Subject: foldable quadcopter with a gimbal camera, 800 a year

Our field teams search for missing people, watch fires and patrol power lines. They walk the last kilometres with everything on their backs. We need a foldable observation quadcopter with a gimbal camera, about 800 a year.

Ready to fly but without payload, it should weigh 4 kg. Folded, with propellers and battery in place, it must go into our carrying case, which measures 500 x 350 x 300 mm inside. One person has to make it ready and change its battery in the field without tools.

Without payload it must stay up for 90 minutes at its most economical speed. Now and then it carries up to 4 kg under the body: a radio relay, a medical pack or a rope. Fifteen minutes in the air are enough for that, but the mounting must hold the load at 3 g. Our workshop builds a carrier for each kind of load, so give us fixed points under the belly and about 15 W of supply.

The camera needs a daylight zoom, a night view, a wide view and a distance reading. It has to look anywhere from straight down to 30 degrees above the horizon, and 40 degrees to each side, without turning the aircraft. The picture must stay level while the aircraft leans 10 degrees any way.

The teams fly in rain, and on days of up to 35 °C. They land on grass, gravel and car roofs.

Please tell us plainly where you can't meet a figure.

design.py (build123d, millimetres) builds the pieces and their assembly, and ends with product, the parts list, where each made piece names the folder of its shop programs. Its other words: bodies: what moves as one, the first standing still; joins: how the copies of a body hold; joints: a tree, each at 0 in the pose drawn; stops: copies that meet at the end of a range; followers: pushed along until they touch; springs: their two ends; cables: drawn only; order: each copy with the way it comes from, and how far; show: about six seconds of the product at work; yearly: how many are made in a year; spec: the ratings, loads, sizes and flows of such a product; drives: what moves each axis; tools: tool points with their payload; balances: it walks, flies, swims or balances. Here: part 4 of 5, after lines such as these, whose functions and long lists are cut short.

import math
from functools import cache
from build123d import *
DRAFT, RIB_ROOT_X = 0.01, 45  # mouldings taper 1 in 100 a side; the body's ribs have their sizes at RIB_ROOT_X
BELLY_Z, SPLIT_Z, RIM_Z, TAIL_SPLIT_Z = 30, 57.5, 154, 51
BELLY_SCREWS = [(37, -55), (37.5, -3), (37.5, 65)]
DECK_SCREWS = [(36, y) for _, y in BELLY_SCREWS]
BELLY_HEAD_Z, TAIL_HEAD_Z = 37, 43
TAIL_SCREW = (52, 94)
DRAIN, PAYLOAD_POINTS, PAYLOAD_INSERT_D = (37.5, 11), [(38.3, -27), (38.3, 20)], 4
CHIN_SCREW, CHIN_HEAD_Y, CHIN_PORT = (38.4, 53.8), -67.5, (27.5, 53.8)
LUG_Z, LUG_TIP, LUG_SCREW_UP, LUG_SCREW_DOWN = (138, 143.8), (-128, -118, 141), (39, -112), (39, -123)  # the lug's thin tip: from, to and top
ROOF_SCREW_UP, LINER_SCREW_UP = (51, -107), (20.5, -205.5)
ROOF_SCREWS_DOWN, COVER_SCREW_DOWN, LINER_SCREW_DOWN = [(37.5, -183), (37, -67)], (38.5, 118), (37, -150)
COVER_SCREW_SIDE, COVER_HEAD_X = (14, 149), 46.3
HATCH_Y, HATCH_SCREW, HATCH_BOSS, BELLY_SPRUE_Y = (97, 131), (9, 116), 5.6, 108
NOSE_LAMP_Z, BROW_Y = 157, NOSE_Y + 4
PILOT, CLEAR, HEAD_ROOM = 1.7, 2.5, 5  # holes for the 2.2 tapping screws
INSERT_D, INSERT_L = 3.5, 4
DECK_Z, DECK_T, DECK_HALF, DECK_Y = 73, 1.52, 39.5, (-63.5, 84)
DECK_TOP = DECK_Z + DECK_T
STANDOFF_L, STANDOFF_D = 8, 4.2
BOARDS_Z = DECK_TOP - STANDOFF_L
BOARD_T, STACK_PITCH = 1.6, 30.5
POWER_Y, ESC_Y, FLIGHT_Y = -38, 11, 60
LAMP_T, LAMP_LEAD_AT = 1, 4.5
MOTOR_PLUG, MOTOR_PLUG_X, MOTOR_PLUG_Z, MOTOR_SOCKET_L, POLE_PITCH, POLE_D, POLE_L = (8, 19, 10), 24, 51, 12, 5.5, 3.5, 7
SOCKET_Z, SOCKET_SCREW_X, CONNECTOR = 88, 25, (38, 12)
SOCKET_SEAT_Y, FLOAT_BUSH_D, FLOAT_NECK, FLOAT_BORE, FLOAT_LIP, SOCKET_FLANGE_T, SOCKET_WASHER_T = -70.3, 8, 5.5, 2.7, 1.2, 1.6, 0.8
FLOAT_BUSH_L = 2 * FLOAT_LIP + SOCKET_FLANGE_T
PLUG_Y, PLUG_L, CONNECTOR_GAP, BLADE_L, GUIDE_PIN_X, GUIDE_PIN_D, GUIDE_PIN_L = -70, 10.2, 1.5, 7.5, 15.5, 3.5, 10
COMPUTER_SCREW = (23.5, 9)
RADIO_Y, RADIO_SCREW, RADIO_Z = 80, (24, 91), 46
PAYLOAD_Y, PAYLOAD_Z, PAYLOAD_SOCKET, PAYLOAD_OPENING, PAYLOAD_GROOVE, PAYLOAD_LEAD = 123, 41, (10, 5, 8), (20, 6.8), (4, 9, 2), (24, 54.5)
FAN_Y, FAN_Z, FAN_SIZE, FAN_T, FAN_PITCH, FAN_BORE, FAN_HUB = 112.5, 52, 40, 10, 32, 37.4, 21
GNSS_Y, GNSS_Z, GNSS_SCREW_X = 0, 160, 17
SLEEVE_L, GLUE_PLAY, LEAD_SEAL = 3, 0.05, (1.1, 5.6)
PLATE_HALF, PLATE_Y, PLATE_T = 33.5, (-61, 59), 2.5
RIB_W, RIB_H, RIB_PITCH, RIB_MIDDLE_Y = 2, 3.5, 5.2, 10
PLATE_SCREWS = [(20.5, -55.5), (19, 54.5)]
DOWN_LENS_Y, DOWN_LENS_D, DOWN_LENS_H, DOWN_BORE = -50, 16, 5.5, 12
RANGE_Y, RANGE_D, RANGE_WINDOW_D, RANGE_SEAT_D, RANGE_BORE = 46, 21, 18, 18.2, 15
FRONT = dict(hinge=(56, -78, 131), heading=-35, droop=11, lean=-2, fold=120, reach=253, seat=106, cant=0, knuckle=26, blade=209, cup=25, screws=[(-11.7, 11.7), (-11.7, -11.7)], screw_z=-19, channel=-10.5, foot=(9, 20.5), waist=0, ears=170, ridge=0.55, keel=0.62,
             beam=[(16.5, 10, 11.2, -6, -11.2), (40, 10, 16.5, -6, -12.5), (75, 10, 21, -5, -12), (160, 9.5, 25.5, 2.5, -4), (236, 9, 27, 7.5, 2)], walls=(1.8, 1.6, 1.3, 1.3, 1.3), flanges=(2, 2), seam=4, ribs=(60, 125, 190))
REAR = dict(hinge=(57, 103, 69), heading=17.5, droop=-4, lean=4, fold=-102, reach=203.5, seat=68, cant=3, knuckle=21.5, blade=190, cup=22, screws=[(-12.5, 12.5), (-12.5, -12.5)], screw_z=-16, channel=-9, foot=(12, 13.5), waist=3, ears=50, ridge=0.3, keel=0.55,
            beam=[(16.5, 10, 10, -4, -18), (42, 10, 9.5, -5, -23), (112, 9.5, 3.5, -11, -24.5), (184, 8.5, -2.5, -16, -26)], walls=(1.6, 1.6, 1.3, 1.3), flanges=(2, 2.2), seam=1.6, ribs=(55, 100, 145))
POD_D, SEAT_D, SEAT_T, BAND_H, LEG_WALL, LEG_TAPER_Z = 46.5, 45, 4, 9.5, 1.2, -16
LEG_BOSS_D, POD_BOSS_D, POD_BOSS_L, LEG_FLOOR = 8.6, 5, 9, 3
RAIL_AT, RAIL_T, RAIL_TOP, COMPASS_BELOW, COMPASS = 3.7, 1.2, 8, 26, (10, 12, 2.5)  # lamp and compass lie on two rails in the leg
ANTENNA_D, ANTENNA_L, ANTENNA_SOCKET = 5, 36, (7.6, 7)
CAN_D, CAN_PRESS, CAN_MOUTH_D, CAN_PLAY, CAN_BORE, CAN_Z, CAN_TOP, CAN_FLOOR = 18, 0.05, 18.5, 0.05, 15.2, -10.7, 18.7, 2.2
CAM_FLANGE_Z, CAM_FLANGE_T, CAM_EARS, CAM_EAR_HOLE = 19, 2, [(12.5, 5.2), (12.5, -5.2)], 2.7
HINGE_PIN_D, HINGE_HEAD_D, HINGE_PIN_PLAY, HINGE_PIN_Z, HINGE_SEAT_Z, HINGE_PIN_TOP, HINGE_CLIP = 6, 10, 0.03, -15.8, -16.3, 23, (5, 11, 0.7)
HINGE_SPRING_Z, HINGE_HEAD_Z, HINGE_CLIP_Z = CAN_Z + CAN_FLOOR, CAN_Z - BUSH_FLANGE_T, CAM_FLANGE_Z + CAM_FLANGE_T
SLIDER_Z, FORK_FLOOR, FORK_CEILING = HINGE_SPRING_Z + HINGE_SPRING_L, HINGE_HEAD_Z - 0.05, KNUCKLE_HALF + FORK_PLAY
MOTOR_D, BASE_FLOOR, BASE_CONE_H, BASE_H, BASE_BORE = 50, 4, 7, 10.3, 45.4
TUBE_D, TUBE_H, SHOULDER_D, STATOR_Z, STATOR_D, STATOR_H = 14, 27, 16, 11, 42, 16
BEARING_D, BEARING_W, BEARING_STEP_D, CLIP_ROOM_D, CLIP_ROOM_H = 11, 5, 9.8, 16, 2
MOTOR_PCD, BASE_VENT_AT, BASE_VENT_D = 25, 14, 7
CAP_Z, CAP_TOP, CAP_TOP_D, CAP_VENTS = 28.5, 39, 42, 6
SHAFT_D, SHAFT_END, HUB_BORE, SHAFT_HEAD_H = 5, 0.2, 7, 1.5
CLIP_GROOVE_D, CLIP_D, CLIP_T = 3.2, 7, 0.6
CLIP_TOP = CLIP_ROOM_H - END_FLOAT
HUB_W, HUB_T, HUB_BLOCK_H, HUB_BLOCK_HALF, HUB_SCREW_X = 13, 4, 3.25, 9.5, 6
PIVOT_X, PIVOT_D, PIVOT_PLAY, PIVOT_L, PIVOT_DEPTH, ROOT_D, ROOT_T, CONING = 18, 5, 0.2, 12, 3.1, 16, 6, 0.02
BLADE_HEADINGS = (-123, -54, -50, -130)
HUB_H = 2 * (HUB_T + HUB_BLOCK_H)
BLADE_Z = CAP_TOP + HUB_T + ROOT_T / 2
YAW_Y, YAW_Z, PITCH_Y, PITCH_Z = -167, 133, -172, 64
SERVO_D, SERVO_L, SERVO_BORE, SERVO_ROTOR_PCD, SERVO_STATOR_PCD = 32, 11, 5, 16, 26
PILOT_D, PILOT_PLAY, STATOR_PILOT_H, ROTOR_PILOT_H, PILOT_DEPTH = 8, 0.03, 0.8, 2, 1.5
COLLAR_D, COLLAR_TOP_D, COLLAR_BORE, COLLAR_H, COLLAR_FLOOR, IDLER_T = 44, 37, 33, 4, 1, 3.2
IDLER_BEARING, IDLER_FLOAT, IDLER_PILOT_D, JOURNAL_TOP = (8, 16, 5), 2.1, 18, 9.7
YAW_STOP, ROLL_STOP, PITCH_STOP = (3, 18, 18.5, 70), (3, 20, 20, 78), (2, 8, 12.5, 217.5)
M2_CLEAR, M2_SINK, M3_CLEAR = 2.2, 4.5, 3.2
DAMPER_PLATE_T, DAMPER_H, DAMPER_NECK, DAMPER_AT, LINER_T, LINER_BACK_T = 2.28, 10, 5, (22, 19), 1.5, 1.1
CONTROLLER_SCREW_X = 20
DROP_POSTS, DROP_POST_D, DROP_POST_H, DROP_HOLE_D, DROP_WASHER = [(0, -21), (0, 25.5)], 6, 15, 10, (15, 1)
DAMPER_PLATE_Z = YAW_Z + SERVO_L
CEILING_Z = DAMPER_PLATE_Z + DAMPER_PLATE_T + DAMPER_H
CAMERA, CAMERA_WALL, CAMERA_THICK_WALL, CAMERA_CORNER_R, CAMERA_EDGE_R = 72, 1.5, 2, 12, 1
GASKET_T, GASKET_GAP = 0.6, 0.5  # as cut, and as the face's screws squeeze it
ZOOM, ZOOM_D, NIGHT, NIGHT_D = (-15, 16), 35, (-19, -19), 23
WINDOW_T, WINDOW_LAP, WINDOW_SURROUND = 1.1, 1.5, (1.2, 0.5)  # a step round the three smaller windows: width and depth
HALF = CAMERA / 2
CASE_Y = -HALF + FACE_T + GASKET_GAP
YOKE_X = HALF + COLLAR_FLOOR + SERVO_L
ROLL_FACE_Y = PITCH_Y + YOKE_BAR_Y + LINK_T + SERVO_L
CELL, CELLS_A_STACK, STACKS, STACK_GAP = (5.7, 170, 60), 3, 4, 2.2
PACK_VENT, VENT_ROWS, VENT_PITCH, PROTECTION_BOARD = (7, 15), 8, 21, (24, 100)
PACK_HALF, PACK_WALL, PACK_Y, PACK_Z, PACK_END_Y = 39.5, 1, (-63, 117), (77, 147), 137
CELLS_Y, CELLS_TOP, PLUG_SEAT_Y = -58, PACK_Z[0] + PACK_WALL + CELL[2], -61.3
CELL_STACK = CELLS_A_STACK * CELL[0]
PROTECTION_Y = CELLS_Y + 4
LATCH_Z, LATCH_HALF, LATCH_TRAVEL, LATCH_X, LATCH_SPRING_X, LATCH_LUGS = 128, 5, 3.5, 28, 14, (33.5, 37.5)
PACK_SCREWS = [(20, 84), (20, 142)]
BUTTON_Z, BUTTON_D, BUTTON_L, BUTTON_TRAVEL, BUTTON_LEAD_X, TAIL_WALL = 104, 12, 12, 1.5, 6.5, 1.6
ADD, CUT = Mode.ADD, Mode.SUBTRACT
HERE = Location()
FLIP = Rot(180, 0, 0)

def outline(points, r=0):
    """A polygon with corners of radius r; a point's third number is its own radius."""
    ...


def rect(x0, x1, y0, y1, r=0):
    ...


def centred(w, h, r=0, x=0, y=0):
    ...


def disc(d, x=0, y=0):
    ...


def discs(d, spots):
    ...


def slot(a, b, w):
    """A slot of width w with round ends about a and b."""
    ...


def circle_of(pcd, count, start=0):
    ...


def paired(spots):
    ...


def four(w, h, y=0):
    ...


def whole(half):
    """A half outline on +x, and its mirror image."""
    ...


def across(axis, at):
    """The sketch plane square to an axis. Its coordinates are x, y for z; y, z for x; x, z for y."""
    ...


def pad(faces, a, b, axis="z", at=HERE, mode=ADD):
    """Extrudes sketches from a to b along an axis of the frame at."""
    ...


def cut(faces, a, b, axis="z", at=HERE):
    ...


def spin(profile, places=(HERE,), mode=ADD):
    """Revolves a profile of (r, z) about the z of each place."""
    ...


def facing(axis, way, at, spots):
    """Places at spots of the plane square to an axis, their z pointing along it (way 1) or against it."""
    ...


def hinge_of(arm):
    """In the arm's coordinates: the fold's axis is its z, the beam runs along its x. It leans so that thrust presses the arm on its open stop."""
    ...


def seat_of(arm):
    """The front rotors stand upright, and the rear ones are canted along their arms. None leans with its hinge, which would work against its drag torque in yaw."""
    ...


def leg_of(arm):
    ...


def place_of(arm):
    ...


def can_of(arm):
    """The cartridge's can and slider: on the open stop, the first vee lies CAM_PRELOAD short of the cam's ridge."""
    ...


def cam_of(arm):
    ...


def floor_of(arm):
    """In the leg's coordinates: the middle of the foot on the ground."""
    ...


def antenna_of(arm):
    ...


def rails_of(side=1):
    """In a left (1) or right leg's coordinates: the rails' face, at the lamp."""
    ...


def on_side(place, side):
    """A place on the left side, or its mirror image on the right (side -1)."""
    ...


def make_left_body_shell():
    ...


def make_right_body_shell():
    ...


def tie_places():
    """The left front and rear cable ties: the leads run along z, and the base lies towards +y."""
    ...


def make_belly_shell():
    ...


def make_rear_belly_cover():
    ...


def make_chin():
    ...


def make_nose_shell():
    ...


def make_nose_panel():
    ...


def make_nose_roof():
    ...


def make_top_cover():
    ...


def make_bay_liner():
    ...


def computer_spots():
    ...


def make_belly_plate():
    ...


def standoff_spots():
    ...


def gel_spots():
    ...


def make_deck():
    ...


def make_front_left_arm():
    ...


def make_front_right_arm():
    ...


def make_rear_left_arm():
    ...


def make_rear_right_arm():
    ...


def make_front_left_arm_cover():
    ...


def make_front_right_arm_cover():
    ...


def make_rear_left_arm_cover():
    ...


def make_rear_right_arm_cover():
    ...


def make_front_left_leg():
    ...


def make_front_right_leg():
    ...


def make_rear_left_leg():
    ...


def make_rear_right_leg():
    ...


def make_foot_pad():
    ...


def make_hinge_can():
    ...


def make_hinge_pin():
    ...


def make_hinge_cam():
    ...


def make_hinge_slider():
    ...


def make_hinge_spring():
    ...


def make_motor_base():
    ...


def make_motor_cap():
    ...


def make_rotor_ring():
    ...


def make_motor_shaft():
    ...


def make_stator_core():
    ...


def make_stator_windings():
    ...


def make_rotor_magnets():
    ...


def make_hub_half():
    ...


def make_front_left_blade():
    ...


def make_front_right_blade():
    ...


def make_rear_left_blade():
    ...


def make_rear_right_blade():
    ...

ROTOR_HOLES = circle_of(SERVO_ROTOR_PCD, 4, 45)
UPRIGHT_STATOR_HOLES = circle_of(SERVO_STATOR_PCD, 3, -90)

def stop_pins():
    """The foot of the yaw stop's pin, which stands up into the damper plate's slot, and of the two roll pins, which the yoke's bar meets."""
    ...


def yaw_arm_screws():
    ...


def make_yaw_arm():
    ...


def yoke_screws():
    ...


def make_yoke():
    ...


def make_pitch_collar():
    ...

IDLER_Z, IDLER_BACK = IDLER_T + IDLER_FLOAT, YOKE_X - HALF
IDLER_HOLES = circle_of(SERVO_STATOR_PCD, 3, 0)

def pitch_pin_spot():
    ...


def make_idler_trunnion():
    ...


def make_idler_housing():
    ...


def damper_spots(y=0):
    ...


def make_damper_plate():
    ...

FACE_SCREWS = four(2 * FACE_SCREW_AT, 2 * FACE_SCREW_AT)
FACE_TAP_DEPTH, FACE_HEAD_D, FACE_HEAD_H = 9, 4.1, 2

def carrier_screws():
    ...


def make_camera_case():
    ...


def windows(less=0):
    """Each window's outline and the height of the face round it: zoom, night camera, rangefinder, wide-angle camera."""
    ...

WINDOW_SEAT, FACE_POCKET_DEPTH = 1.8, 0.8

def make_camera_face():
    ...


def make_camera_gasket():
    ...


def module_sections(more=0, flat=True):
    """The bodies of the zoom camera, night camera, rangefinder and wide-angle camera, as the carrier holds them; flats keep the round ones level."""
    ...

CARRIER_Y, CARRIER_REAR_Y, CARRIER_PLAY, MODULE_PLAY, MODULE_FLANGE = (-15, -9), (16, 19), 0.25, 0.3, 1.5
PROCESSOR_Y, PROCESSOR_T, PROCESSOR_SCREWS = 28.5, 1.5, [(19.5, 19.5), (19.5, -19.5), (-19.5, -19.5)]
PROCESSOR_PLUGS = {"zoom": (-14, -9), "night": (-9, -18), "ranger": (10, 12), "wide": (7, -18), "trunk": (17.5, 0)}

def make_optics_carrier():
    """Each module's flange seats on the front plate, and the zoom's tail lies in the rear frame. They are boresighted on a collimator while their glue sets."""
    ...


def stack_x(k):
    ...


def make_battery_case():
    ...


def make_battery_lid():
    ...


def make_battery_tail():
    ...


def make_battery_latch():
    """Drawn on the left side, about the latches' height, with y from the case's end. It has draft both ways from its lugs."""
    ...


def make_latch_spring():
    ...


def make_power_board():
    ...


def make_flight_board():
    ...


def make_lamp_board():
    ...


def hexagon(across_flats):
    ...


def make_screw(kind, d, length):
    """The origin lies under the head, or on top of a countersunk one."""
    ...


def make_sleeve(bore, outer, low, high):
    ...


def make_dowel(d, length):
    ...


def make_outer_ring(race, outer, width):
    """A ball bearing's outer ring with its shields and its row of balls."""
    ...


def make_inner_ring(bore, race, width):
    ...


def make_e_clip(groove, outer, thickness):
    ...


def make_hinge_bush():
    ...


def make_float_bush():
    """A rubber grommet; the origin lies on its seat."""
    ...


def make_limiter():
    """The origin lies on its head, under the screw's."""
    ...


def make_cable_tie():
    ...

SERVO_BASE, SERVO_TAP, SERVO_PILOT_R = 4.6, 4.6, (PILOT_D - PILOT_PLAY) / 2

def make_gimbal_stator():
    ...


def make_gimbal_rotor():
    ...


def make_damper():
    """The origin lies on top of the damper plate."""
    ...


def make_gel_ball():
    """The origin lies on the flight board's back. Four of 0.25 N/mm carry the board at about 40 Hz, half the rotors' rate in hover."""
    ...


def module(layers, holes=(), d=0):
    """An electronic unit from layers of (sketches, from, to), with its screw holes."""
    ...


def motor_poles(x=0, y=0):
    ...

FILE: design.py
def make_speed_controller():
    fins, (wide, high, _), level = [centred(1.5, 22, 0, x) for x in range(-9, 10, 3)], MOTOR_PLUG, BOARDS_Z - MOTOR_PLUG_Z
    sockets = [centred(wide, 2 * MOTOR_SOCKET_L, 1, x) for x in (-MOTOR_PLUG_X, MOTOR_PLUG_X)]
    with BuildPart() as controller:
        add(module([(centred(56, 46, 3), 0, BOARD_T), (centred(22, 36, 1), BOARD_T, 4), (fins, 4, 9), (sockets, BOARD_T, level + high / 2),
                    ([centred(8, 3.6, 0, x, -21) for x in (-6.5, 6.5)], BOARD_T, 3), (centred(10, 4, 0, 0, 21), BOARD_T, 5)], four(STACK_PITCH, STACK_PITCH), 3.2))
        for start in (-MOTOR_SOCKET_L, MOTOR_SOCKET_L - POLE_L - 1):
            cut([*motor_poles(-MOTOR_PLUG_X, level), *motor_poles(MOTOR_PLUG_X, level)], start, start + POLE_L + 1, "y")
    return controller.part


@cache
def make_motor_plug():
    """Its three slit pins grip in the socket, whose face lies on z = 0; the chamfered corners are its key."""
    wide, high, long = MOTOR_PLUG
    return module([(outline(whole([(wide / 2, -high / 2), (wide / 2, high / 2 - 2), (wide / 2 - 2, high / 2)])), 0, long), (motor_poles(), -POLE_L, 0)])


def make_payload_socket():
    with BuildPart() as socket:
        pad(centred(*PAYLOAD_SOCKET[:2]), 0, PAYLOAD_SOCKET[2])
        cut(discs(2, paired([(2.5, 0)])), 0, 5)
    return socket.part


def make_compass():
    return module([(centred(*COMPASS[:2], 1), 0, COMPASS[2])])


COMPUTER_H, THERMAL_T, THERMAL_GAP = 5.5, 0.5, 0.4
# The printed carrier and the board let the image processor's gap stray 0.35 each way: its soft pad is squeezed 6 to 34%, and passes 3 W with 3 K
GAP_PAD_T, GAP_PAD_GAP = 2.5, 2


def make_vision_computer():
    feet = four(2 * COMPUTER_SCREW[0], 2 * COMPUTER_SCREW[1])
    return module([(discs(4.5, feet), 0, COMPUTER_H), (centred(24, 24), THERMAL_GAP, COMPUTER_H), (centred(56, 42, 3), COMPUTER_H - BOARD_T, COMPUTER_H),
                   (centred(30, 22, 1), COMPUTER_H, COMPUTER_H + 2.5), ([centred(9, 4, 0, x, y) for x in (-12, 0, 12) for y in (-18, 18)], COMPUTER_H, COMPUTER_H + 3)], feet, M2_CLEAR)


def make_thermal_pad(thickness):
    return module([(centred(24, 24), 0, thickness)])


def make_radio():
    """It hangs with its shield downward, and its sockets face forward."""
    x, y = RADIO_SCREW[0], RADIO_SCREW[1] - RADIO_Y
    return module([(centred(2 * x + 6, 30, 3), -BOARD_T, 0), (centred(38, 26, 1), -8, -BOARD_T), ([centred(5, 4, 0, at, -13) for at in range(-18, 19, 6)], -6, -BOARD_T)], paired([(x, y)]), CLEAR)


def make_satellite_receiver():
    return module([(centred(2 * GNSS_SCREW_X + 6, 30, 3), 0, BOARD_T), (centred(25, 25, 3), BOARD_T, 6.5), (centred(18, 16), -2.5, 0), (centred(10, 4, 0, 0, -12), -3, 0)], paired([(GNSS_SCREW_X, 0)]), CLEAR)


CONTROLLER_H = 3.8


def make_gimbal_controller():
    feet = paired([(CONTROLLER_SCREW_X, 0)])
    return module([(discs(4.5, feet), 0, CONTROLLER_H), (centred(2 * CONTROLLER_SCREW_X + 6, 23, 3) - disc(6), CONTROLLER_H - BOARD_T, CONTROLLER_H), ([centred(8, 8, 0, x) for x in (-10, 10)], CONTROLLER_H, CONTROLLER_H + 1.4),
                   (centred(12, 4, 0, 0, 9), CONTROLLER_H, CONTROLLER_H + 2.9)], feet, M2_CLEAR)


def lens_front(d, depth):
    """The hollow in front of a lens: stepped rings, then the domed glass. Its mouth lies on z = 0."""
    r = d / 2 - 1
    return [(0, 0), (r, 0), (r, -0.15 * depth), (0.85 * r, -0.3 * depth), (0.85 * r, -0.5 * depth), (0.68 * r, -0.65 * depth), (0.68 * r, -0.85 * depth), (0.52 * r, -depth), (0.25 * r, -0.7 * depth, 0.6 * r), (0, -0.7 * depth)]


def make_down_camera():
    with BuildPart() as unit:
        pad(disc(DOWN_BORE - 0.2), 1 - DOWN_LENS_H, PLATE_T)
        pad(centred(16, 16, 1), PLATE_T, PLATE_T + 8)
        spin(lens_front(DOWN_BORE, 2), facing("z", -1, 1 - DOWN_LENS_H, [(0, 0)]), CUT)
    return unit.part


def make_range_sensor():
    return module([(disc(RANGE_BORE - 0.2), -2, PLATE_T), (centred(20, 16, 1), PLATE_T, PLATE_T + 9)])


def make_range_window():
    return module([(disc(RANGE_WINDOW_D), 0, WINDOW_T)])


# Each optical module's front, 1 behind its window, and back, and its lenses as (diameter, depth, x, z)
OPTICS = [(-38.2, 27, [(31, 8, *ZOOM)]), (-33.2, 6.8, [(19, 5, *NIGHT)]), (-35.2, 9.8, [(11, 2, 19, 22), (13, 2, 19, 9)]), (-33.2, 0.8, [(13, 3, 13, -17), (6, 1, 3, -17)])]


def make_optics(k):
    front, back, lenses = OPTICS[k]
    with BuildPart() as unit:
        pad(module_sections(flat=False)[k], front, CARRIER_Y[0], "y")
        pad(module_sections(MODULE_FLANGE, False)[k], CARRIER_Y[0] - 2, CARRIER_Y[0], "y")
        pad(module_sections()[k], CARRIER_Y[0], back, "y")
        for d, depth, x, z in lenses:
            spin(lens_front(d, depth), facing("y", -1, front, [(x, z)]), CUT)
    return unit.part


def make_window(k):
    pane, high = windows(0.15)[k]
    with BuildPart() as glass:
        pad(pane, WINDOW_SEAT - WINDOW_T - HALF - high, WINDOW_SEAT - HALF - high, "y")
    return glass.part


def make_image_processor():
    """Drawn in the camera's coordinates. Its chip lies against a gap pad on the case's back wall."""
    with BuildPart() as unit:
        pad(centred(46, 46, 3), PROCESSOR_Y, PROCESSOR_Y + PROCESSOR_T, "y")
        pad(centred(24, 24), PROCESSOR_Y, HALF - CAMERA_WALL - GAP_PAD_GAP, "y")
        pad([centred(9, 4, 0, x, z) for x, z in PROCESSOR_PLUGS.values()], PROCESSOR_Y - 2, PROCESSOR_Y, "y")
        cut(discs(CLEAR, PROCESSOR_SCREWS), PROCESSOR_Y, HALF, "y")
    return unit.part


def contacts(more=0):
    """Eight power blades, and above them four signal pins."""
    return [centred(1 + more, 6 + more, 0, x, -1.5) for x in (-10.5, -7.5, -4.5, -1.5, 1.5, 4.5, 7.5, 10.5)] + [centred(0.8 + more, 0.8 + more, 0, x, 3.8) for x in (-4.5, -1.5, 1.5, 4.5)]


def make_battery_socket():
    """Its z points aft, from its face. The guide pins find the plug 2.5 before the blades do, and the flange floats on two bushes."""
    flange, r = SOCKET_SEAT_Y - FLOAT_LIP - PLUG_Y + CONNECTOR_GAP, GUIDE_PIN_D / 2
    with BuildPart() as socket:
        pad(centred(*CONNECTOR, 1), -7.5, 0)
        pad(slot((-SOCKET_SCREW_X, 0), (SOCKET_SCREW_X, 0), 9), flange - SOCKET_FLANGE_T, flange)
        pad(contacts(), 0, BLADE_L)
        spin([(0, 0), (r, 0), (r, BLADE_L), (0.5, GUIDE_PIN_L), (0, GUIDE_PIN_L)], [Pos(x, 0) for x in (-GUIDE_PIN_X, GUIDE_PIN_X)])
        cut(discs(FLOAT_NECK, paired([(SOCKET_SCREW_X, 0)])), -7.5, 0)
    return socket.part


def make_battery_plug():
    """The blades go in 6, and can go 1.5 further before anything meets."""
    flange, r = PLUG_SEAT_Y - PLUG_Y, GUIDE_PIN_D / 2 + 0.05
    with BuildPart() as plug:
        pad(centred(*CONNECTOR, 1), 0, PLUG_L)
        pad(centred(CONNECTOR[0] + 4, CONNECTOR[1] + 4, 1), flange, PLUG_L)
        cut(contacts(), 0, BLADE_L + 0.5)
        cut(contacts(1), 0, 0.6)  # lead-ins
        spin([(0, 0), (r + 0.8, 0), (r, 0.8), (r, PLUG_L), (0, PLUG_L)], [Pos(x, 0) for x in (-GUIDE_PIN_X, GUIDE_PIN_X)], CUT)
    return plug.part


def make_button_body():
    """Its z points out of the panel."""
    r = BUTTON_D / 2
    with BuildPart() as body:
        spin([(0, -BUTTON_L), (r - 1, -BUTTON_L), (r - 1, -9), (r, -9), (r, 0), (r + 1, 0), (r + 1, 0.8), (r, 1.5), (4.6, 1.5), (4.6, -1 - BUTTON_TRAVEL), (0, -1 - BUTTON_TRAVEL)])
        pad([centred(0.6, 2.4, 0, x) for x in (-2.5, 2.5)], -BUTTON_L - 2, -BUTTON_L)
    return body.part


def make_button_cap():
    return module([(disc(9.1), -1, 1.5)])


def make_button_nut():
    return module([(hexagon(14) - disc(BUTTON_D), -TAIL_WALL - 2, -TAIL_WALL)])


def make_cell_block():
    floor, top, end = PACK_Z[0] + PACK_WALL, CELLS_TOP, CELLS_Y + CELL[1]
    with BuildPart() as cells:
        pad([rect(stack_x(k) - CELL_STACK / 2, stack_x(k) + CELL_STACK / 2, CELLS_Y, end, 1) for k in range(STACKS)], floor, top)
        pad([rect(stack_x(0), stack_x(STACKS - 1), y, y + 3) for y in (CELLS_Y, CELLS_Y + CELL[1] / 2 - 1.5, end - 3)], floor, top)  # spacers and the tabs' boards
        wide, long = PROTECTION_BOARD
        pad(rect(-wide / 2, wide / 2, PROTECTION_Y, PROTECTION_Y + long), top - 0.3, top + 2)
    return cells.part


def make_antenna():
    return module([(disc(ANTENNA_D), 0, ANTENNA_L)])


def make_fan_frame():
    with BuildPart() as frame:
        pad(centred(FAN_SIZE, FAN_SIZE, 2.5), 0, FAN_T)
        cut([disc(FAN_BORE), *discs(3.5, four(FAN_PITCH, FAN_PITCH))], 0, FAN_T)
        pad([disc(FAN_HUB), *[Rot(0, 0, 120 * k - 90) * rect(7, FAN_BORE / 2 + 0.5, -1.7, 1.7) for k in range(3)]], 0, 1.8)
    return frame.part


def make_fan_rotor():
    with BuildPart() as rotor:
        pad(disc(FAN_HUB), 2.2, FAN_T - 0.5)
        for k in range(7):
            pad(outline([(-3.6, 2.8), (-2.4, 2.8), (3.6, 9), (2.4, 9)]), FAN_HUB / 2 - 1, FAN_BORE / 2 - 0.9, "x", Rot(0, 0, 360 / 7 * k))
    return rotor.part


# Places. The four corners are front left, front right, rear left, rear right

CORNERS = [(FRONT, 1), (FRONT, -1), (REAR, 1), (REAR, -1)]
CORNER_NAMES = ["front left", "front right", "rear left", "rear right"]


def each(inner):
    """The places that inner gives for an arm, in the arm's coordinates, at all four corners."""
    return [on_side(place_of(arm) * place, side) for arm, side in CORNERS for place in inner(arm)]


def heading_of(place):
    way = Plane(place).x_dir
    return math.degrees(math.atan2(way.Y, way.X))


ARMS, HINGES, SEATS, LEGS = (each(lambda arm: [f(arm)]) for f in (lambda arm: HERE, hinge_of, seat_of, leg_of))
CAMS, CANS = (each(lambda arm: [f(arm)]) for f in (cam_of, can_of))
EARS = [cam * Pos(x, y, CAM_FLANGE_Z) for cam in CAMS for x, y in CAM_EARS]
ROTORS = [seat * Rot(0, 0, heading - heading_of(seat)) for seat, heading in zip(SEATS, BLADE_HEADINGS)]
PIVOTS = [rotor * Rot(0, 0, turn) * Pos(PIVOT_X, 0, BLADE_Z) for rotor in ROTORS for turn in (0, 180)]
BEARINGS = [seat * Pos(0, 0, z) for seat in SEATS for z in (CLIP_ROOM_H, TUBE_H - BEARING_W)]
HEAD = Pos(0, PITCH_Y, PITCH_Z)
PLATE = Pos(0, 0, BELLY_Z)
DAMPER_PLATE = Pos(0, YAW_Y, DAMPER_PLATE_Z)
SERVOS = [Plane((0, YAW_Y, DAMPER_PLATE_Z), (0, -1, 0), (0, 0, -1)).location, Plane((0, ROLL_FACE_Y, PITCH_Z), (0, 0, -1), (0, -1, 0)).location, HEAD * Plane((YOKE_X, 0, 0), (0, -1, 0), (-1, 0, 0)).location]
IDLER = HEAD * Plane((-HALF, 0, 0), (0, -1, 0), (-1, 0, 0)).location
COLLAR = HEAD * Plane((HALF, 0, 0), (0, 1, 0), (1, 0, 0)).location
FAN = Plane((0, FAN_Y, FAN_Z), (0, 0, 1), (0, -1, 0)).location
LATCHES = [Pos(0, PACK_Y[1], LATCH_Z) * Rot(0, turn, 0) for turn in (0, 180)]
LAMPS = [*(leg * rails_of(side) * Plane((-LAMP_T, 0, 0), (0, 1, 0), (1, 0, 0)).location for leg, (_, side) in zip(LEGS, CORNERS)), Plane((0, BROW_Y + LAMP_T, NOSE_LAMP_Z), (0, -DRAFT, 1), (0, -1, -DRAFT)).location]
TIES = [on_side(place, side) * (HERE if side > 0 else FLIP) for place in tie_places() for side in (1, -1)]
SLEEVES = [SERVOS[0] * Pos(0, 0, -DAMPER_PLATE_T), *(servo * Pos(0, 0, SERVO_L + ROTOR_PILOT_H) * FLIP for servo in SERVOS)]
POSTS = [DAMPER_PLATE * Pos(x, y, DAMPER_PLATE_T) for x, y in DROP_POSTS]
MOTOR_PLUGS = [Plane((side * MOTOR_PLUG_X, ESC_Y + way * MOTOR_SOCKET_L, MOTOR_PLUG_Z), (-way, 0, 0), (0, way, 0)).location for way in (-1, 1) for side in (1, -1)]
FLOAT_BUSHES = facing("y", -1, SOCKET_SEAT_Y, paired([(SOCKET_SCREW_X, SOCKET_Z)]))
COMPASS_SEAT = LEGS[0] * rails_of() * Plane((0, 0, -COMPASS_BELOW), (0, -1, 0), (-1, 0, 0)).location
hung = lambda y: Pos(0, y, BOARDS_Z) * Rot(0, 180, 0)
aft = lambda y, z: Plane((0, y, z), (-1, 0, 0), (0, 1, 0)).location
BUTTON = aft(PACK_END_Y, BUTTON_Z)


def up(z, spots):
    """Screws driven upward, with the underside of their heads at z."""
    return facing("z", -1, z, paired(spots))


def down(z, spots):
    return facing("z", 1, z, paired(spots))


INSERTS = EARS + up(SPLIT_Z, BELLY_SCREWS) + up(TAIL_SPLIT_Z, [TAIL_SCREW]) + FLOAT_BUSHES
# Each set of screws: its standard name, and the places of its copies
SCREWS = {
    "Motor screw": ("ISO4762 M3x8", [seat * p for seat in SEATS for p in facing("z", -1, -SEAT_T, circle_of(MOTOR_PCD, 4, 45))]),
    "Leg screw": ("TAPPING 2.9x9.5", [leg * p for leg, (arm, _) in zip(LEGS, CORNERS) for p in facing("z", -1, arm["screw_z"] - LEG_FLOOR, arm["screws"])]),
    "Cam screw": ("ISO7380 M2.5x6", [ear * Pos(0, 0, CAM_FLANGE_T) for ear in EARS]),
    "Hub screw": ("ISO7380 M3x20", [rotor * p for rotor in ROTORS for p in down(CAP_TOP + HUB_H, [(HUB_SCREW_X, 0)])]),
    "Belly screw": ("ISO4762 M2.5x25", up(BELLY_HEAD_Z, BELLY_SCREWS)),
    "Tail screw": ("ISO4762 M2.5x12", up(TAIL_HEAD_Z, [TAIL_SCREW])),
    "Deck screw": ("TAPPING 2.2x6.5", down(DECK_TOP, DECK_SCREWS)),
    "Board screw": ("ISO7380 M3x6", facing("z", -1, BOARDS_Z - BOARD_T, standoff_spots())),
    "Socket screw": ("ISO7380 M2.5x10", [bush * Pos(0, 0, FLOAT_BUSH_L + SOCKET_WASHER_T) for bush in FLOAT_BUSHES]),
    "Plate screw": ("TAPPING 2.2x9.5", up(BELLY_Z, PLATE_SCREWS)),
    "Computer screw": ("ISO4762 M2x8", facing("z", 1, BELLY_Z + PLATE_T + COMPUTER_H, computer_spots())),
    "Radio screw": ("TAPPING 2.2x6.5", up(RADIO_Z - BOARD_T, [RADIO_SCREW])),
    "Fan screw": ("TAPPING 2.9x16", facing("y", -1, FAN_Y - FAN_T, paired([(FAN_PITCH / 2, FAN_Z + FAN_PITCH / 2)]))),
    "Rear cover screw": ("TAPPING 2.2x6.5", up(BELLY_Z - 1.3, [HATCH_SCREW])),

    "Chin screw": ("TAPPING 2.2x6.5", facing("y", -1, CHIN_HEAD_Y, paired([CHIN_SCREW]))),
    "Nose screw": ("TAPPING 2.9x9.5", up(LUG_Z[0] - 2.5, [LUG_SCREW_UP]) + down(LUG_TIP[2], [LUG_SCREW_DOWN])),
    "Liner screw": ("TAPPING 2.2x9.5", down(CEILING_Z + LINER_T, [LINER_SCREW_DOWN]) + up(RIM_Z - 2.5, [LINER_SCREW_UP])),
    "Roof screw": ("TAPPING 2.2x9.5", up(RIM_Z - 2.5, [ROOF_SCREW_UP]) + down(RIM_Z + 2, ROOF_SCREWS_DOWN)),
    "Cover screw": ("TAPPING 2.2x6.5", down(RIM_Z + 2, [COVER_SCREW_DOWN]) + [facing("x", s, s * COVER_HEAD_X, [COVER_SCREW_SIDE])[0] for s in (1, -1)]),
    "Receiver screw": ("TAPPING 2.2x6.5", up(GNSS_Z, [(GNSS_SCREW_X, GNSS_Y)])),
    "Battery screw": ("TAPPING 2.2x6.5", facing("y", 1, PACK_Y[1] + 9, paired(PACK_SCREWS))),
    "Controller screw": ("ISO4762 M2x6", [DAMPER_PLATE * p for p in down(DAMPER_PLATE_T + CONTROLLER_H, [(CONTROLLER_SCREW_X, 0)])]),
    "Drop screw": ("ISO7380 M3x20", [post * Pos(0, 0, DROP_POST_H + DROP_WASHER[1]) for post in POSTS]),
    "Yaw stator screw": ("ISO10642 M2x5", [DAMPER_PLATE * p for p in facing("z", 1, DAMPER_PLATE_T, UPRIGHT_STATOR_HOLES)]),
    "Yaw arm screw": ("ISO10642 M2x8", [p for places in yaw_arm_screws() for p in places]),
    "Yoke side screw": ("ISO10642 M2x8", [HEAD * p for p in yoke_screws()[0]]),
    "Yoke bar screw": ("ISO10642 M2x8", [HEAD * p for p in yoke_screws()[1]]),
    "Pitch screw": ("ISO4762 M2x6", [HEAD * p for p in facing("x", -1, HALF - CAMERA_WALL, ROTOR_HOLES)]),
    "Trunnion screw": ("ISO10642 M2x5", [IDLER * p for p in facing("z", 1, IDLER_T, IDLER_HOLES)]),
    "Face screw": ("ISO4762 M2x8", [HEAD * p for p in facing("y", -1, FACE_HEAD_H - HALF, FACE_SCREWS)]),
    "Processor screw": ("TAPPING 2.2x6.5", [HEAD * p for p in facing("y", 1, PROCESSOR_Y + PROCESSOR_T, PROCESSOR_SCREWS)]),
    "Carrier screw": ("countersunk thread-forming screw for plastics 2x10", [HEAD * p for p in carrier_screws()]),
}


def screws(name):
    standard, places = SCREWS[name]
    d, length = map(float, standard.split()[-1].lstrip("M").split("x"))
    kind = {"ISO4762": "cap", "ISO7380": "button", "TAPPING": "tapping"}.get(standard.split()[0], "sunk")
    return [place * make_screw(kind, d, length) for place in places]


if __name__ == "__main__":
    assembly = Compound(children=[
        make_left_body_shell(),  # Left body shell-1
        make_right_body_shell(),  # Right body shell-1
        make_belly_shell(),  # Belly shell-1
        make_rear_belly_cover(),  # Rear belly cover-1
        make_chin(),  # Chin-1
        make_nose_shell(),  # Nose shell-1
        make_nose_panel(),  # Nose panel-1
        make_nose_roof(),  # Nose roof-1
        make_top_cover(),  # Top cover-1
        make_bay_liner(),  # Bay liner-1
        PLATE * make_belly_plate(),  # Belly plate-1
        Pos(0, 0, DECK_Z) * make_deck(),  # Deck-1
        *[p * make_sleeve(3, STANDOFF_D, 0, STANDOFF_L) for p in facing("z", -1, DECK_TOP, standoff_spots())],  # Standoff
        *[p * make_sleeve(2.5, INSERT_D, -INSERT_L, 0) for p in INSERTS],  # Insert
        *[p * make_sleeve(3, PAYLOAD_INSERT_D, -INSERT_L, 0) for p in up(BELLY_Z, PAYLOAD_POINTS)],  # Payload insert
        hung(POWER_Y) * make_power_board(),  # Power board-1
        hung(ESC_Y) * make_speed_controller(),  # Speed controller-1
        hung(FLIGHT_Y) * make_flight_board(),  # Flight board-1
        *[Pos(x, y, BOARDS_Z) * make_gel_ball() for x, y in gel_spots()],  # Gel ball
        *[p * make_motor_plug() for p in MOTOR_PLUGS],  # Motor plug
        Pos(0, PAYLOAD_Y, PAYLOAD_Z) * make_payload_socket(),  # Payload socket-1
        COMPASS_SEAT * make_compass(),  # Compass-1
        *[p * make_lamp_board() for p in LAMPS],  # Lamp board
        aft(PLUG_Y - CONNECTOR_GAP, SOCKET_Z) * make_battery_socket(),  # Battery socket-1
        *[p * make_float_bush() for p in FLOAT_BUSHES],  # Float bush
        *[p * Pos(0, 0, FLOAT_BUSH_L) * make_sleeve(FLOAT_BORE, FLOAT_BUSH_D, 0, SOCKET_WASHER_T) for p in FLOAT_BUSHES],  # Socket washer
        PLATE * Pos(0, RIB_MIDDLE_Y, PLATE_T) * make_vision_computer(),  # Vision computer-1
        PLATE * Pos(0, RIB_MIDDLE_Y, PLATE_T) * make_thermal_pad(THERMAL_T),  # Thermal pad-1
        HEAD * across("y", HALF - CAMERA_WALL) * make_thermal_pad(GAP_PAD_T),  # Gap pad-1
        PLATE * Pos(0, DOWN_LENS_Y) * make_down_camera(),  # Downward camera-1
        PLATE * Pos(0, RANGE_Y) * make_range_sensor(),  # Range sensor-1
        PLATE * Pos(0, RANGE_Y, -RIB_H) * make_range_window(),  # Range window-1
        Pos(0, RADIO_Y, RADIO_Z) * make_radio(),  # Radio-1
        Pos(0, GNSS_Y, GNSS_Z) * make_satellite_receiver(),  # Satellite receiver-1
        FAN * make_fan_frame(),  # Fan frame-1
        FAN * make_fan_rotor(),  # Fan rotor-1
        HINGES[0] * make_front_left_arm(),  # Front left arm-1
        HINGES[1] * make_front_right_arm(),  # Front right arm-1
        HINGES[2] * make_rear_left_arm(),  # Rear left arm-1
        HINGES[3] * make_rear_right_arm(),  # Rear right arm-1
        HINGES[0] * make_front_left_arm_cover(),  # Front left arm cover-1
        HINGES[1] * make_front_right_arm_cover(),  # Front right arm cover-1
        HINGES[2] * make_rear_left_arm_cover(),  # Rear left arm cover-1
        HINGES[3] * make_rear_right_arm_cover(),  # Rear right arm cover-1
        *[p * FLIP * make_limiter() for p in SCREWS["Motor screw"][1]],  # Limiter
        LEGS[0] * make_front_left_leg(),  # Front left leg-1
        LEGS[1] * make_front_right_leg(),  # Front right leg-1
        LEGS[2] * make_rear_left_leg(),  # Rear left leg-1
        LEGS[3] * make_rear_right_leg(),  # Rear right leg-1
        *[p * make_foot_pad() for p in each(lambda arm: [leg_of(arm) * floor_of(arm)])],  # Foot pad
        *[p * make_antenna() for p in each(lambda arm: [leg_of(arm) * antenna_of(arm)])],  # Antenna
        *[p * make_hinge_cam() for p in CAMS],  # Hinge cam
        *[p * make_hinge_can() for p in CANS],  # Hinge can
        *[p * Pos(0, 0, SLIDER_Z) * make_hinge_slider() for p in CANS],  # Hinge slider
        *[p * Pos(0, 0, HINGE_SPRING_Z) * make_hinge_spring() for p in HINGES],  # Hinge spring
        *[p * make_hinge_pin() for p in CAMS],  # Hinge pin
        *[p * Pos(0, 0, HINGE_CLIP_Z) * make_e_clip(*HINGE_CLIP) for p in CAMS],  # Hinge clip
        *[p * Pos(0, 0, CAN_Z) * FLIP * make_hinge_bush() for p in HINGES],  # Hinge bush
        *[p * make_motor_base() for p in SEATS],  # Motor base
        *[p * make_stator_core() for p in SEATS],  # Stator core
        *[p * make_stator_windings() for p in SEATS],  # Stator windings
        *[p * make_outer_ring(6.9, BEARING_D, BEARING_W) for p in BEARINGS],  # Motor bearing outer
        *[p * make_inner_ring(SHAFT_D, 6.9, BEARING_W) for p in BEARINGS],  # Motor bearing inner
        *[p * make_motor_cap() for p in ROTORS],  # Motor cap
        *[p * make_rotor_ring() for p in ROTORS],  # Rotor ring
        *[p * make_rotor_magnets() for p in ROTORS],  # Rotor magnets
        *[p * make_motor_shaft() for p in ROTORS],  # Motor shaft
        *[p * Pos(0, 0, CLIP_TOP - CLIP_T) * make_e_clip(CLIP_GROOVE_D, CLIP_D, CLIP_T) for p in ROTORS],  # Shaft clip
        *[p * q * make_hub_half() for p in ROTORS for q in (Pos(0, 0, CAP_TOP), Pos(0, 0, CAP_TOP + HUB_H) * FLIP)],  # Hub half
        *[p * make_front_left_blade() for p in PIVOTS[:2]],  # Front left blade
        *[p * make_front_right_blade() for p in PIVOTS[2:4]],  # Front right blade
        *[p * make_rear_left_blade() for p in PIVOTS[4:6]],  # Rear left blade
        *[p * make_rear_right_blade() for p in PIVOTS[6:]],  # Rear right blade
        *[p * Pos(0, 0, -ROOT_T / 2 - PIVOT_DEPTH) * make_dowel(PIVOT_D, PIVOT_L) for p in PIVOTS],  # Blade pin
        *[p * Pos(0, 0, ROOT_T / 2) * make_sleeve(5.3, 10, 0, 2 * HUB_BLOCK_H - ROOT_T) for p in PIVOTS],  # Blade washer
        DAMPER_PLATE * make_damper_plate(),  # Damper plate-1
        *[DAMPER_PLATE * Pos(x, y, DAMPER_PLATE_T) * make_damper() for x, y in damper_spots()],  # Damper
        *[p * make_sleeve(M3_CLEAR, DROP_POST_D, 0, DROP_POST_H) for p in POSTS],  # Drop post
        *[p * Pos(0, 0, DROP_POST_H) * make_sleeve(M3_CLEAR, DROP_WASHER[0], 0, DROP_WASHER[1]) for p in POSTS],  # Drop washer
        stop_pins()[0] * make_dowel(*YAW_STOP[:2]),  # Yaw stop pin-1
        *[p * make_dowel(*ROLL_STOP[:2]) for p in stop_pins()[1:]],  # Roll stop pin
        IDLER * Pos(*pitch_pin_spot()) * make_dowel(*PITCH_STOP[:2]),  # Pitch stop pin-1
        DAMPER_PLATE * Pos(0, 0, DAMPER_PLATE_T) * make_gimbal_controller(),  # Gimbal controller-1
        *[p * make_gimbal_stator() for p in SERVOS],  # Gimbal stator
        *[p * make_gimbal_rotor() for p in SERVOS],  # Gimbal rotor
        make_yaw_arm(),  # Yaw arm-1
        HEAD * make_yoke(),  # Yoke-1
        COLLAR * make_pitch_collar(),  # Pitch collar-1
        IDLER * make_idler_trunnion(),  # Idler trunnion-1
        IDLER * make_idler_housing(),  # Idler housing-1
        IDLER * Pos(0, 0, IDLER_Z) * make_outer_ring(10.6, *IDLER_BEARING[1:]),  # Idler bearing outer-1
        IDLER * Pos(0, 0, IDLER_Z) * make_inner_ring(IDLER_BEARING[0], 10.6, IDLER_BEARING[2]),  # Idler bearing inner-1
        HEAD * make_camera_case(),  # Camera case-1
        HEAD * make_camera_face(),  # Camera face-1
        HEAD * across("y", CASE_Y + (GASKET_T - GASKET_GAP) / 2) * make_camera_gasket(),  # Camera gasket-1
        HEAD * make_optics_carrier(),  # Optics carrier-1
        HEAD * make_optics(0),  # Zoom camera-1
        HEAD * make_optics(1),  # Night camera-1
        HEAD * make_optics(2),  # Rangefinder-1
        HEAD * make_optics(3),  # Wide camera-1
        HEAD * make_window(0),  # Zoom window-1
        HEAD * make_window(1),  # Night window-1
        HEAD * make_window(2),  # Rangefinder window-1
        HEAD * make_window(3),  # Wide window-1
        HEAD * make_image_processor(),  # Image processor-1
        make_battery_case(),  # Battery case-1
        make_battery_lid(),  # Battery lid-1
        make_battery_tail(),  # Battery tail-1
        make_cell_block(),  # Cell block-1
        aft(PLUG_Y, SOCKET_Z) * make_battery_plug(),  # Battery plug-1
        BUTTON * make_button_body(),  # Power switch-1
        BUTTON * make_button_cap(),  # Power button-1
        BUTTON * make_button_nut(),  # Switch nut-1
        *[p * make_battery_latch() for p in LATCHES],  # Battery latch
        *[p * Pos(LATCH_SPRING_X, 8.6) * Rot(0, 90, 0) * make_latch_spring() for p in LATCHES],  # Latch spring
        *[p * make_cable_tie() for p in TIES],  # Cable tie
        *[p * Pos(-BASE_VENT_AT, 0) * make_sleeve(BASE_VENT_D - 1, BASE_VENT_D - GLUE_PLAY, 0, BASE_FLOOR) for p in SEATS],  # Motor grommet
        *[p * make_sleeve(SERVO_BORE - 1, SERVO_BORE - GLUE_PLAY, 0, SLEEVE_L) for p in SLEEVES[:3]],  # Gimbal grommet
        SLEEVES[3] * make_sleeve(*LEAD_SEAL, 0, SLEEVE_L),  # Camera grommet-1
        *screws("Motor screw"),  # Motor screw
        *screws("Leg screw"),  # Leg screw
        *screws("Cam screw"),  # Cam screw
        *screws("Hub screw"),  # Hub screw
        *screws("Belly screw"),  # Belly screw
        *screws("Tail screw"),  # Tail screw
        *screws("Deck screw"),  # Deck screw
        *screws("Board screw"),  # Board screw
        *screws("Socket screw"),  # Socket screw
        *screws("Plate screw"),  # Plate screw
        *screws("Computer screw"),  # Computer screw
        *screws("Radio screw"),  # Radio screw
        *screws("Fan screw"),  # Fan screw
        *screws("Rear cover screw"),  # Rear cover screw
        *screws("Chin screw"),  # Chin screw
        *screws("Nose screw"),  # Nose screw
        *screws("Liner screw"),  # Liner screw
        *screws("Roof screw"),  # Roof screw
        *screws("Cover screw"),  # Cover screw
        *screws("Receiver screw"),  # Receiver screw
        *screws("Battery screw"),  # Battery screw
        *screws("Controller screw"),  # Controller screw
        *screws("Drop screw"),  # Drop screw
        *screws("Yaw stator screw"),  # Yaw stator screw
        *screws("Yaw arm screw"),  # Yaw arm screw
        *screws("Yoke side screw"),  # Yoke side screw
        *screws("Yoke bar screw"),  # Yoke bar screw
        *screws("Pitch screw"),  # Pitch screw
        *screws("Trunnion screw"),  # Trunnion screw
        *screws("Face screw"),  # Face screw
        *screws("Processor screw"),  # Processor screw
        *screws("Carrier screw"),  # Carrier screw
    ])


# The product

def spot(place, *point):
    return [round(v, 3) for v in (place * Pos(*point) if point else place).position]


def axis_of(place, way="z_dir", sign=1):
    return [round(sign * v, 5) for v in getattr(Plane(place), way)]


def copies(name, k=0, each_of=None):
    """The k-th lot of each_of copies; all copies of a set of screws without it."""
    each_of = each_of or len(SCREWS[name][1])
    return [f"{name}-{k * each_of + i + 1}" for i in range(each_of)]


def blade_names(k):
    return copies(BLADE_NAMES[k], 0, 2)


def made(material, finish, *names):
    return {name: {"folder": name.lower().replace(" ", "_"), "material": material, "finish": finish} for name in names}


def unit(name, material, finish, grams, **more):
    return {"bought": name, "material": material, "finish": finish, "grams": grams, **more}


def tapped(spots, start, end):
    return [{"male": False, "d": 2, "pitch": 0.4, "from": [x, y, start], "to": [x, y, end]} for x, y in spots]


GREY, DARK, ANODISED = "#8a8c8e paint", "#2c2d2f plastic", "#37383a anodised"
STATOR = "wound stator 4216, 12 slots, 500 rpm/V, 25 V 40 A, varnished"
SERVO = "gimbal motor 32 x 11, hollow shaft, 12 V 0.7 A, 0.1 N m peak, 8 mm pilots, with bearings and magnetic angle sensor"
FAN_NAME = "axial fan 40 x 40 x 10, 5 V, 11 m3/h"
SWITCH = "sealed short push button 12 mm, momentary, 2 A, with a ring lamp"
ARM_NAMES, COVER_NAMES, LEG_NAMES, BLADE_NAMES = ([f"{corner.capitalize()} {part}" for corner in CORNER_NAMES] for part in ("arm", "arm cover", "leg", "blade"))
SHELLS = ["Left body shell-1", "Right body shell-1"]
OPTIC_NAMES, WINDOW_NAMES = ["Zoom camera", "Night camera", "Rangefinder", "Wide camera"], ["Zoom window", "Night window", "Rangefinder window", "Wide window"]

pieces = {
    **made("PA6-GF30", GREY, "Left body shell", "Right body shell", *ARM_NAMES, *COVER_NAMES),
    **made("PC-ABS", GREY, "Belly shell", "Rear belly cover", "Nose shell", "Nose panel", "Nose roof", "Top cover", "Battery tail", *LEG_NAMES),
    **made("PC-ABS", DARK, "Bay liner", "Chin", "Battery case", "Battery lid"),
    **made("acetal (POM)", "#8a8c8e plastic", "Battery latch"),
    **made("PA12", DARK, "Optics carrier"),
    **made("PA6-GF30", "#4a4b4d plastic", *BLADE_NAMES),
    **made("aluminium 6061-T6", "aluminium", "Belly plate"),
    **made("aluminium 6061-T6", ANODISED, "Yaw arm", "Yoke", "Pitch collar", "Idler trunnion", "Idler housing", "Camera case", "Camera face"),
    **made("aluminium 6061-T6", "black anodised", "Motor base", "Motor cap"),
    **made("aluminium 7075-T6", "black anodised", "Hub half"),
    **made("aluminium 7075-T6", ANODISED, "Hinge can", "Hinge pin"),
    **made("aluminium 5052-H32", "black anodised", "Deck", "Damper plate"),
    **made("steel C45", "chrome", "Rotor ring"),
    **made("stainless steel 420", "stainless steel", "Motor shaft"),
    **made("alloy steel 42CrMo4", "blackened steel", "Hinge cam", "Hinge slider"),
    **made("spring steel", "blackened steel", "Hinge spring"),
    **made("stainless steel 304", "stainless steel", "Latch spring"),
    **made("rubber EPDM", "#55575a rubber", "Foot pad"),
    **made("silicone", "black rubber", "Camera gasket"),
    **made("FR4", "green", "Power board", "Flight board", "Lamp board"),
    **{name: {"bought": standard + " with locking patch" * standard.startswith("ISO")} for name, (standard, _) in SCREWS.items()},
    "Carrier screw": unit(SCREWS["Carrier screw"][0], "stainless steel", "blackened steel", 0.25, threads=[{"male": True, "d": 2, "pitch": -0.9, "from": [0, 0, -1.3], "to": [0, 0, -10]}]),
    "Standoff": {"bought": "STANDOFF M3x8"},
    "Insert": {"bought": "INSERT M2.5x4"},
    "Payload insert": {"bought": "INSERT M3x4"},
    "Hinge clip": {"bought": "DIN6799 5"},
    "Yaw stop pin": {"bought": "ISO2338 3x18"},
    "Roll stop pin": {"bought": "ISO2338 3x20"},
    "Pitch stop pin": {"bought": "ISO2338 2x8"},
    "Drop post": unit("aluminium round spacer M3 x 15, plain, outside 6", "aluminium", "aluminium", 0.8),
    "Drop washer": unit("penny washer 3.2 x 15 x 1", "stainless steel 304", "stainless steel", 1.3),
    "Blade pin": {"bought": "ISO2338 5x12"},
    "Blade washer": unit("light wave spring washer 5.3 x 10 x 0.12, free height 1.1, 20 N at 0.5", "stainless spring steel 301", "stainless steel", 0.05, flexible=True),
    "Shaft clip": {"bought": "DIN6799 3.2"},
    "Motor bearing outer": {"bought": "BEARING 685"},
    "Motor bearing inner": {"bought": "BEARING 685"},
    "Idler bearing outer": {"bought": "BEARING 688"},
    "Idler bearing inner": {"bought": "BEARING 688"},
    "Hinge bush": unit("flanged plain bush 6 x 8 x 4, flange 12, plastic", "filled pa6 with solid lubricant", "dark grey plastic", 0.22),
    "Stator core": unit(STATOR, "electrical steel", "dark grey paint", 71),
    "Stator windings": unit(STATOR, "copper", "copper", 37),
    "Rotor magnets": unit("set of 14 arc magnets N48SH 45.9 x 43 x 16 in a cage", "neodymium", "nickel", 21),
    "Gimbal stator": unit(SERVO, "aluminium and copper", ANODISED, 17, threads=tapped(IDLER_HOLES, 0, SERVO_TAP)),
    "Gimbal rotor": unit(SERVO, "aluminium and steel", ANODISED, 14, threads=tapped(ROTOR_HOLES, SERVO_L, SERVO_L - SERVO_TAP)),
    "Damper": unit("silicone damping ball 11 x 10, necks 5", "silicone", "black rubber", 0.8),
    "Gel ball": unit("silicone gel damping ball 7 x 6.5, necks 3.2, 0.25 N/mm", "silicone", "#4f8fc4 rubber", 0.3),
    "Float bush": unit("silicone grommet 8 x 4 with a steel sleeve 2.7, for a 5.5 hole", "silicone", "black rubber", 0.25),
    "Socket washer": unit("large washer DIN9021 M2.5, 2.7 x 8 x 0.8", "stainless steel 304", "stainless steel", 0.28),
    "Limiter": unit("knurled heat-set compression limiter M3, 3.2 x 4.8 x 4, head 6 x 0.8", "aluminium 7075-T6", "aluminium", 0.15),
    "Gimbal controller": unit("three-axis gimbal controller module, 12 V 3 A", "FR4", "green", 9),
    "Speed controller": unit("four-channel brushless speed controller module 4 x 60 A, 25 V, with current sensor, heat sink and four keyed motor sockets", "FR4 and aluminium", "black anodised", 50),
    "Motor plug": unit("keyed three-pole motor plug, 30 A, 60 A peak", "pa6 and brass", "#d9b92a plastic", 3.5),
    "Payload socket": unit("keyed two-pole socket 10 x 5, 15 A", "pa6 and brass", "#d9b92a plastic", 1),
    "Vision computer": unit("vision computer module 56 x 42, 5 V 8 W", "FR4", "green", 32),
    "Thermal pad": unit("self-adhesive thermal pad 24 x 24 x 0.5", "silicone", "grey rubber", 0.8),
    "Gap pad": unit("self-adhesive soft thermal gap pad 24 x 24 x 2.5, Shore 00 20, 4 W/mK", "silicone", "grey rubber", 4),
    "Downward camera": unit("downward odometry camera module, 5 V 0.5 W", "aluminium and glass", "black plastic", 7),
    "Range sensor": unit("downward infrared range sensor module, 5 V 0.5 W", "plastic", "black plastic", 5),
    "Range window": unit("infrared filter glass 18 x 1.1", "glass", "#77797b paint", 0.7),
    "Radio": unit("data and video radio module, four antenna ports, 12 V 6 W", "FR4 and aluminium", "aluminium", 28),
    "Antenna": unit("sleeve dipole antenna 5 x 36", "brass in plastic", "black plastic", 2),
    "Satellite receiver": unit("satellite receiver module with patch antenna, 5 V 0.3 W", "FR4 and ceramic", "green", 18),
    "Compass": unit("three-axis compass module 10 x 12, 3.3 V 0.01 W", "FR4", "green", 0.6),
    "Fan frame": unit(FAN_NAME, "pbt, glass-filled", "black plastic", 9.9),
    "Fan rotor": unit(FAN_NAME, "pbt, glass-filled, on a steel ring magnet", "dark grey plastic", 6.8),
    "Zoom camera": unit("zoom camera module 31 x 65, 5 V 2 W", "aluminium and glass", "black plastic", 62),
    "Night camera": unit("low-light camera module 19 x 40, 5 V 0.7 W", "aluminium and glass", "black plastic", 18),
    "Rangefinder": unit("laser rangefinder module 16 x 26 x 45, 5 V 0.8 W", "aluminium and glass", "black plastic", 20),
    "Wide camera": unit("wide-angle camera module 24 x 15 x 34, 5 V 0.7 W", "aluminium and glass", "black plastic", 12),
    **{name: unit(f"coated optical glass 1.1 thick, {size}", "glass", "clear", grams) for name, size, grams in zip(WINDOW_NAMES, ("34.7 across", "22.7 across", "19.7 x 33.7", "29.7 x 19.7"), (2.6, 1.1, 1.8, 1.6))},
    "Image processor": unit("image processor module with inertial sensor, 12 V 3 W", "FR4", "green", 12),
    "Cell block": unit("lithium-ion cell block 6S2P of semi-solid silicon-anode pouch cells 170 x 60 x 5.7, 12.5 Ah and 3.5 milliohm each, in spaced stacks, 21.6 V 25 Ah, 540 Wh, 180 A, with fuse, thermistor and protection board (push-button switch, pre-charge, SMBus gauge)", "lithium-ion cells", "#3f6fa8 plastic", 1540),
    "Cable tie": unit("cable tie 2.5 x 100 on a self-adhesive base 9.5 x 9.5, nylon, 80 N", "pa66", "black plastic", 0.45, flexible=True),
    "Motor grommet": unit("silicone sleeve 7 x 6 x 4", "silicone", "black rubber", 0.05),
    "Gimbal grommet": unit("silicone sleeve 5 x 4 x 3", "silicone", "black rubber", 0.03),
    "Camera grommet": unit("silicone lead seal 5.6 x 1.1 x 3, for a 5 mm hole", "silicone", "black rubber", 0.06),
    "Power switch": unit(SWITCH, "stainless steel 304", "stainless steel", 3.5, threads=[{"male": True, "d": BUTTON_D, "pitch": 0.75, "from": [0, 0, 0], "to": [0, 0, -9]}]),
    "Power button": unit(SWITCH, "stainless steel 304", "stainless steel", 0.8),
    "Switch nut": unit("panel nut M12 x 0.75, 14 across flats", "brass", "nickel", 0.9, threads=[{"male": False, "d": BUTTON_D, "pitch": 0.75, "from": [0, 0, -TAIL_WALL], "to": [0, 0, -TAIL_WALL - 2]}]),
    "Battery plug": unit("blind-mate battery connector, 8 blades for 160 A and 4 signal pins, female", "pa6 and copper", "black plastic", 10),
    "Battery socket": unit("blind-mate battery connector, 8 blades for 160 A and 4 signal pins, male, with guide pins", "pa6 and copper", "black plastic", 14),
}

bodies, joints, stops, springs, followers, drives, order = {"body": []}, [], [], [], [], [], []
joins = [[*SHELLS, "weld"]] + [[insert, SHELLS[place.position.X < 0], "press"] for insert, place in zip(copies("Insert", 0, 18), INSERTS)]
joins += [[insert, "Belly shell-1", "press"] for insert in copies("Payload insert", 0, 4)]
joins += [[standoff, "Deck-1", "press"] for standoff in copies("Standoff", 0, 8)]
UP, DOWN, AHEAD, ASTERN, LEFT, RIGHT = [0, 0, 1], [0, 0, -1], [0, -1, 0], [0, 1, 0], [1, 0, 0], [-1, 0, 0]


def put(names, way=None, travel=None):
    return {"put": [names] if isinstance(names, str) else names, **({"from": way, "travel": travel} if way else {})}


def drive_in(name, first=0, count=None):
    """A step for screws of a set that point the same way."""
    standard, places = SCREWS[name]
    return put(copies(name)[first:first + (count or len(places))], axis_of(places[first]), float(standard.split("x")[-1]) + 14)


def stowed(k, splay):
    """The joint values that lay a rotor's blades back along its arm, turned splay degrees away from the body."""
    arm, side = CORNERS[k]
    inward = heading_of(ARMS[k]) + 180 + math.copysign(splay, arm["fold"]) * side
    turn = (inward - 90 - BLADE_HEADINGS[k] + 180) % 360 - 180
    return {f"{CORNER_NAMES[k]} rotor": round(turn), f"{CORNER_NAMES[k]} blade 1": 91, f"{CORNER_NAMES[k]} blade 2": -91}


STOWED = [stowed(k, splay) for k, splay in enumerate((10, 10, 17, 17))]
FOLDED = [{f"{corner} fold": arm["fold"] * side} for corner, (arm, side) in zip(CORNER_NAMES, CORNERS)]
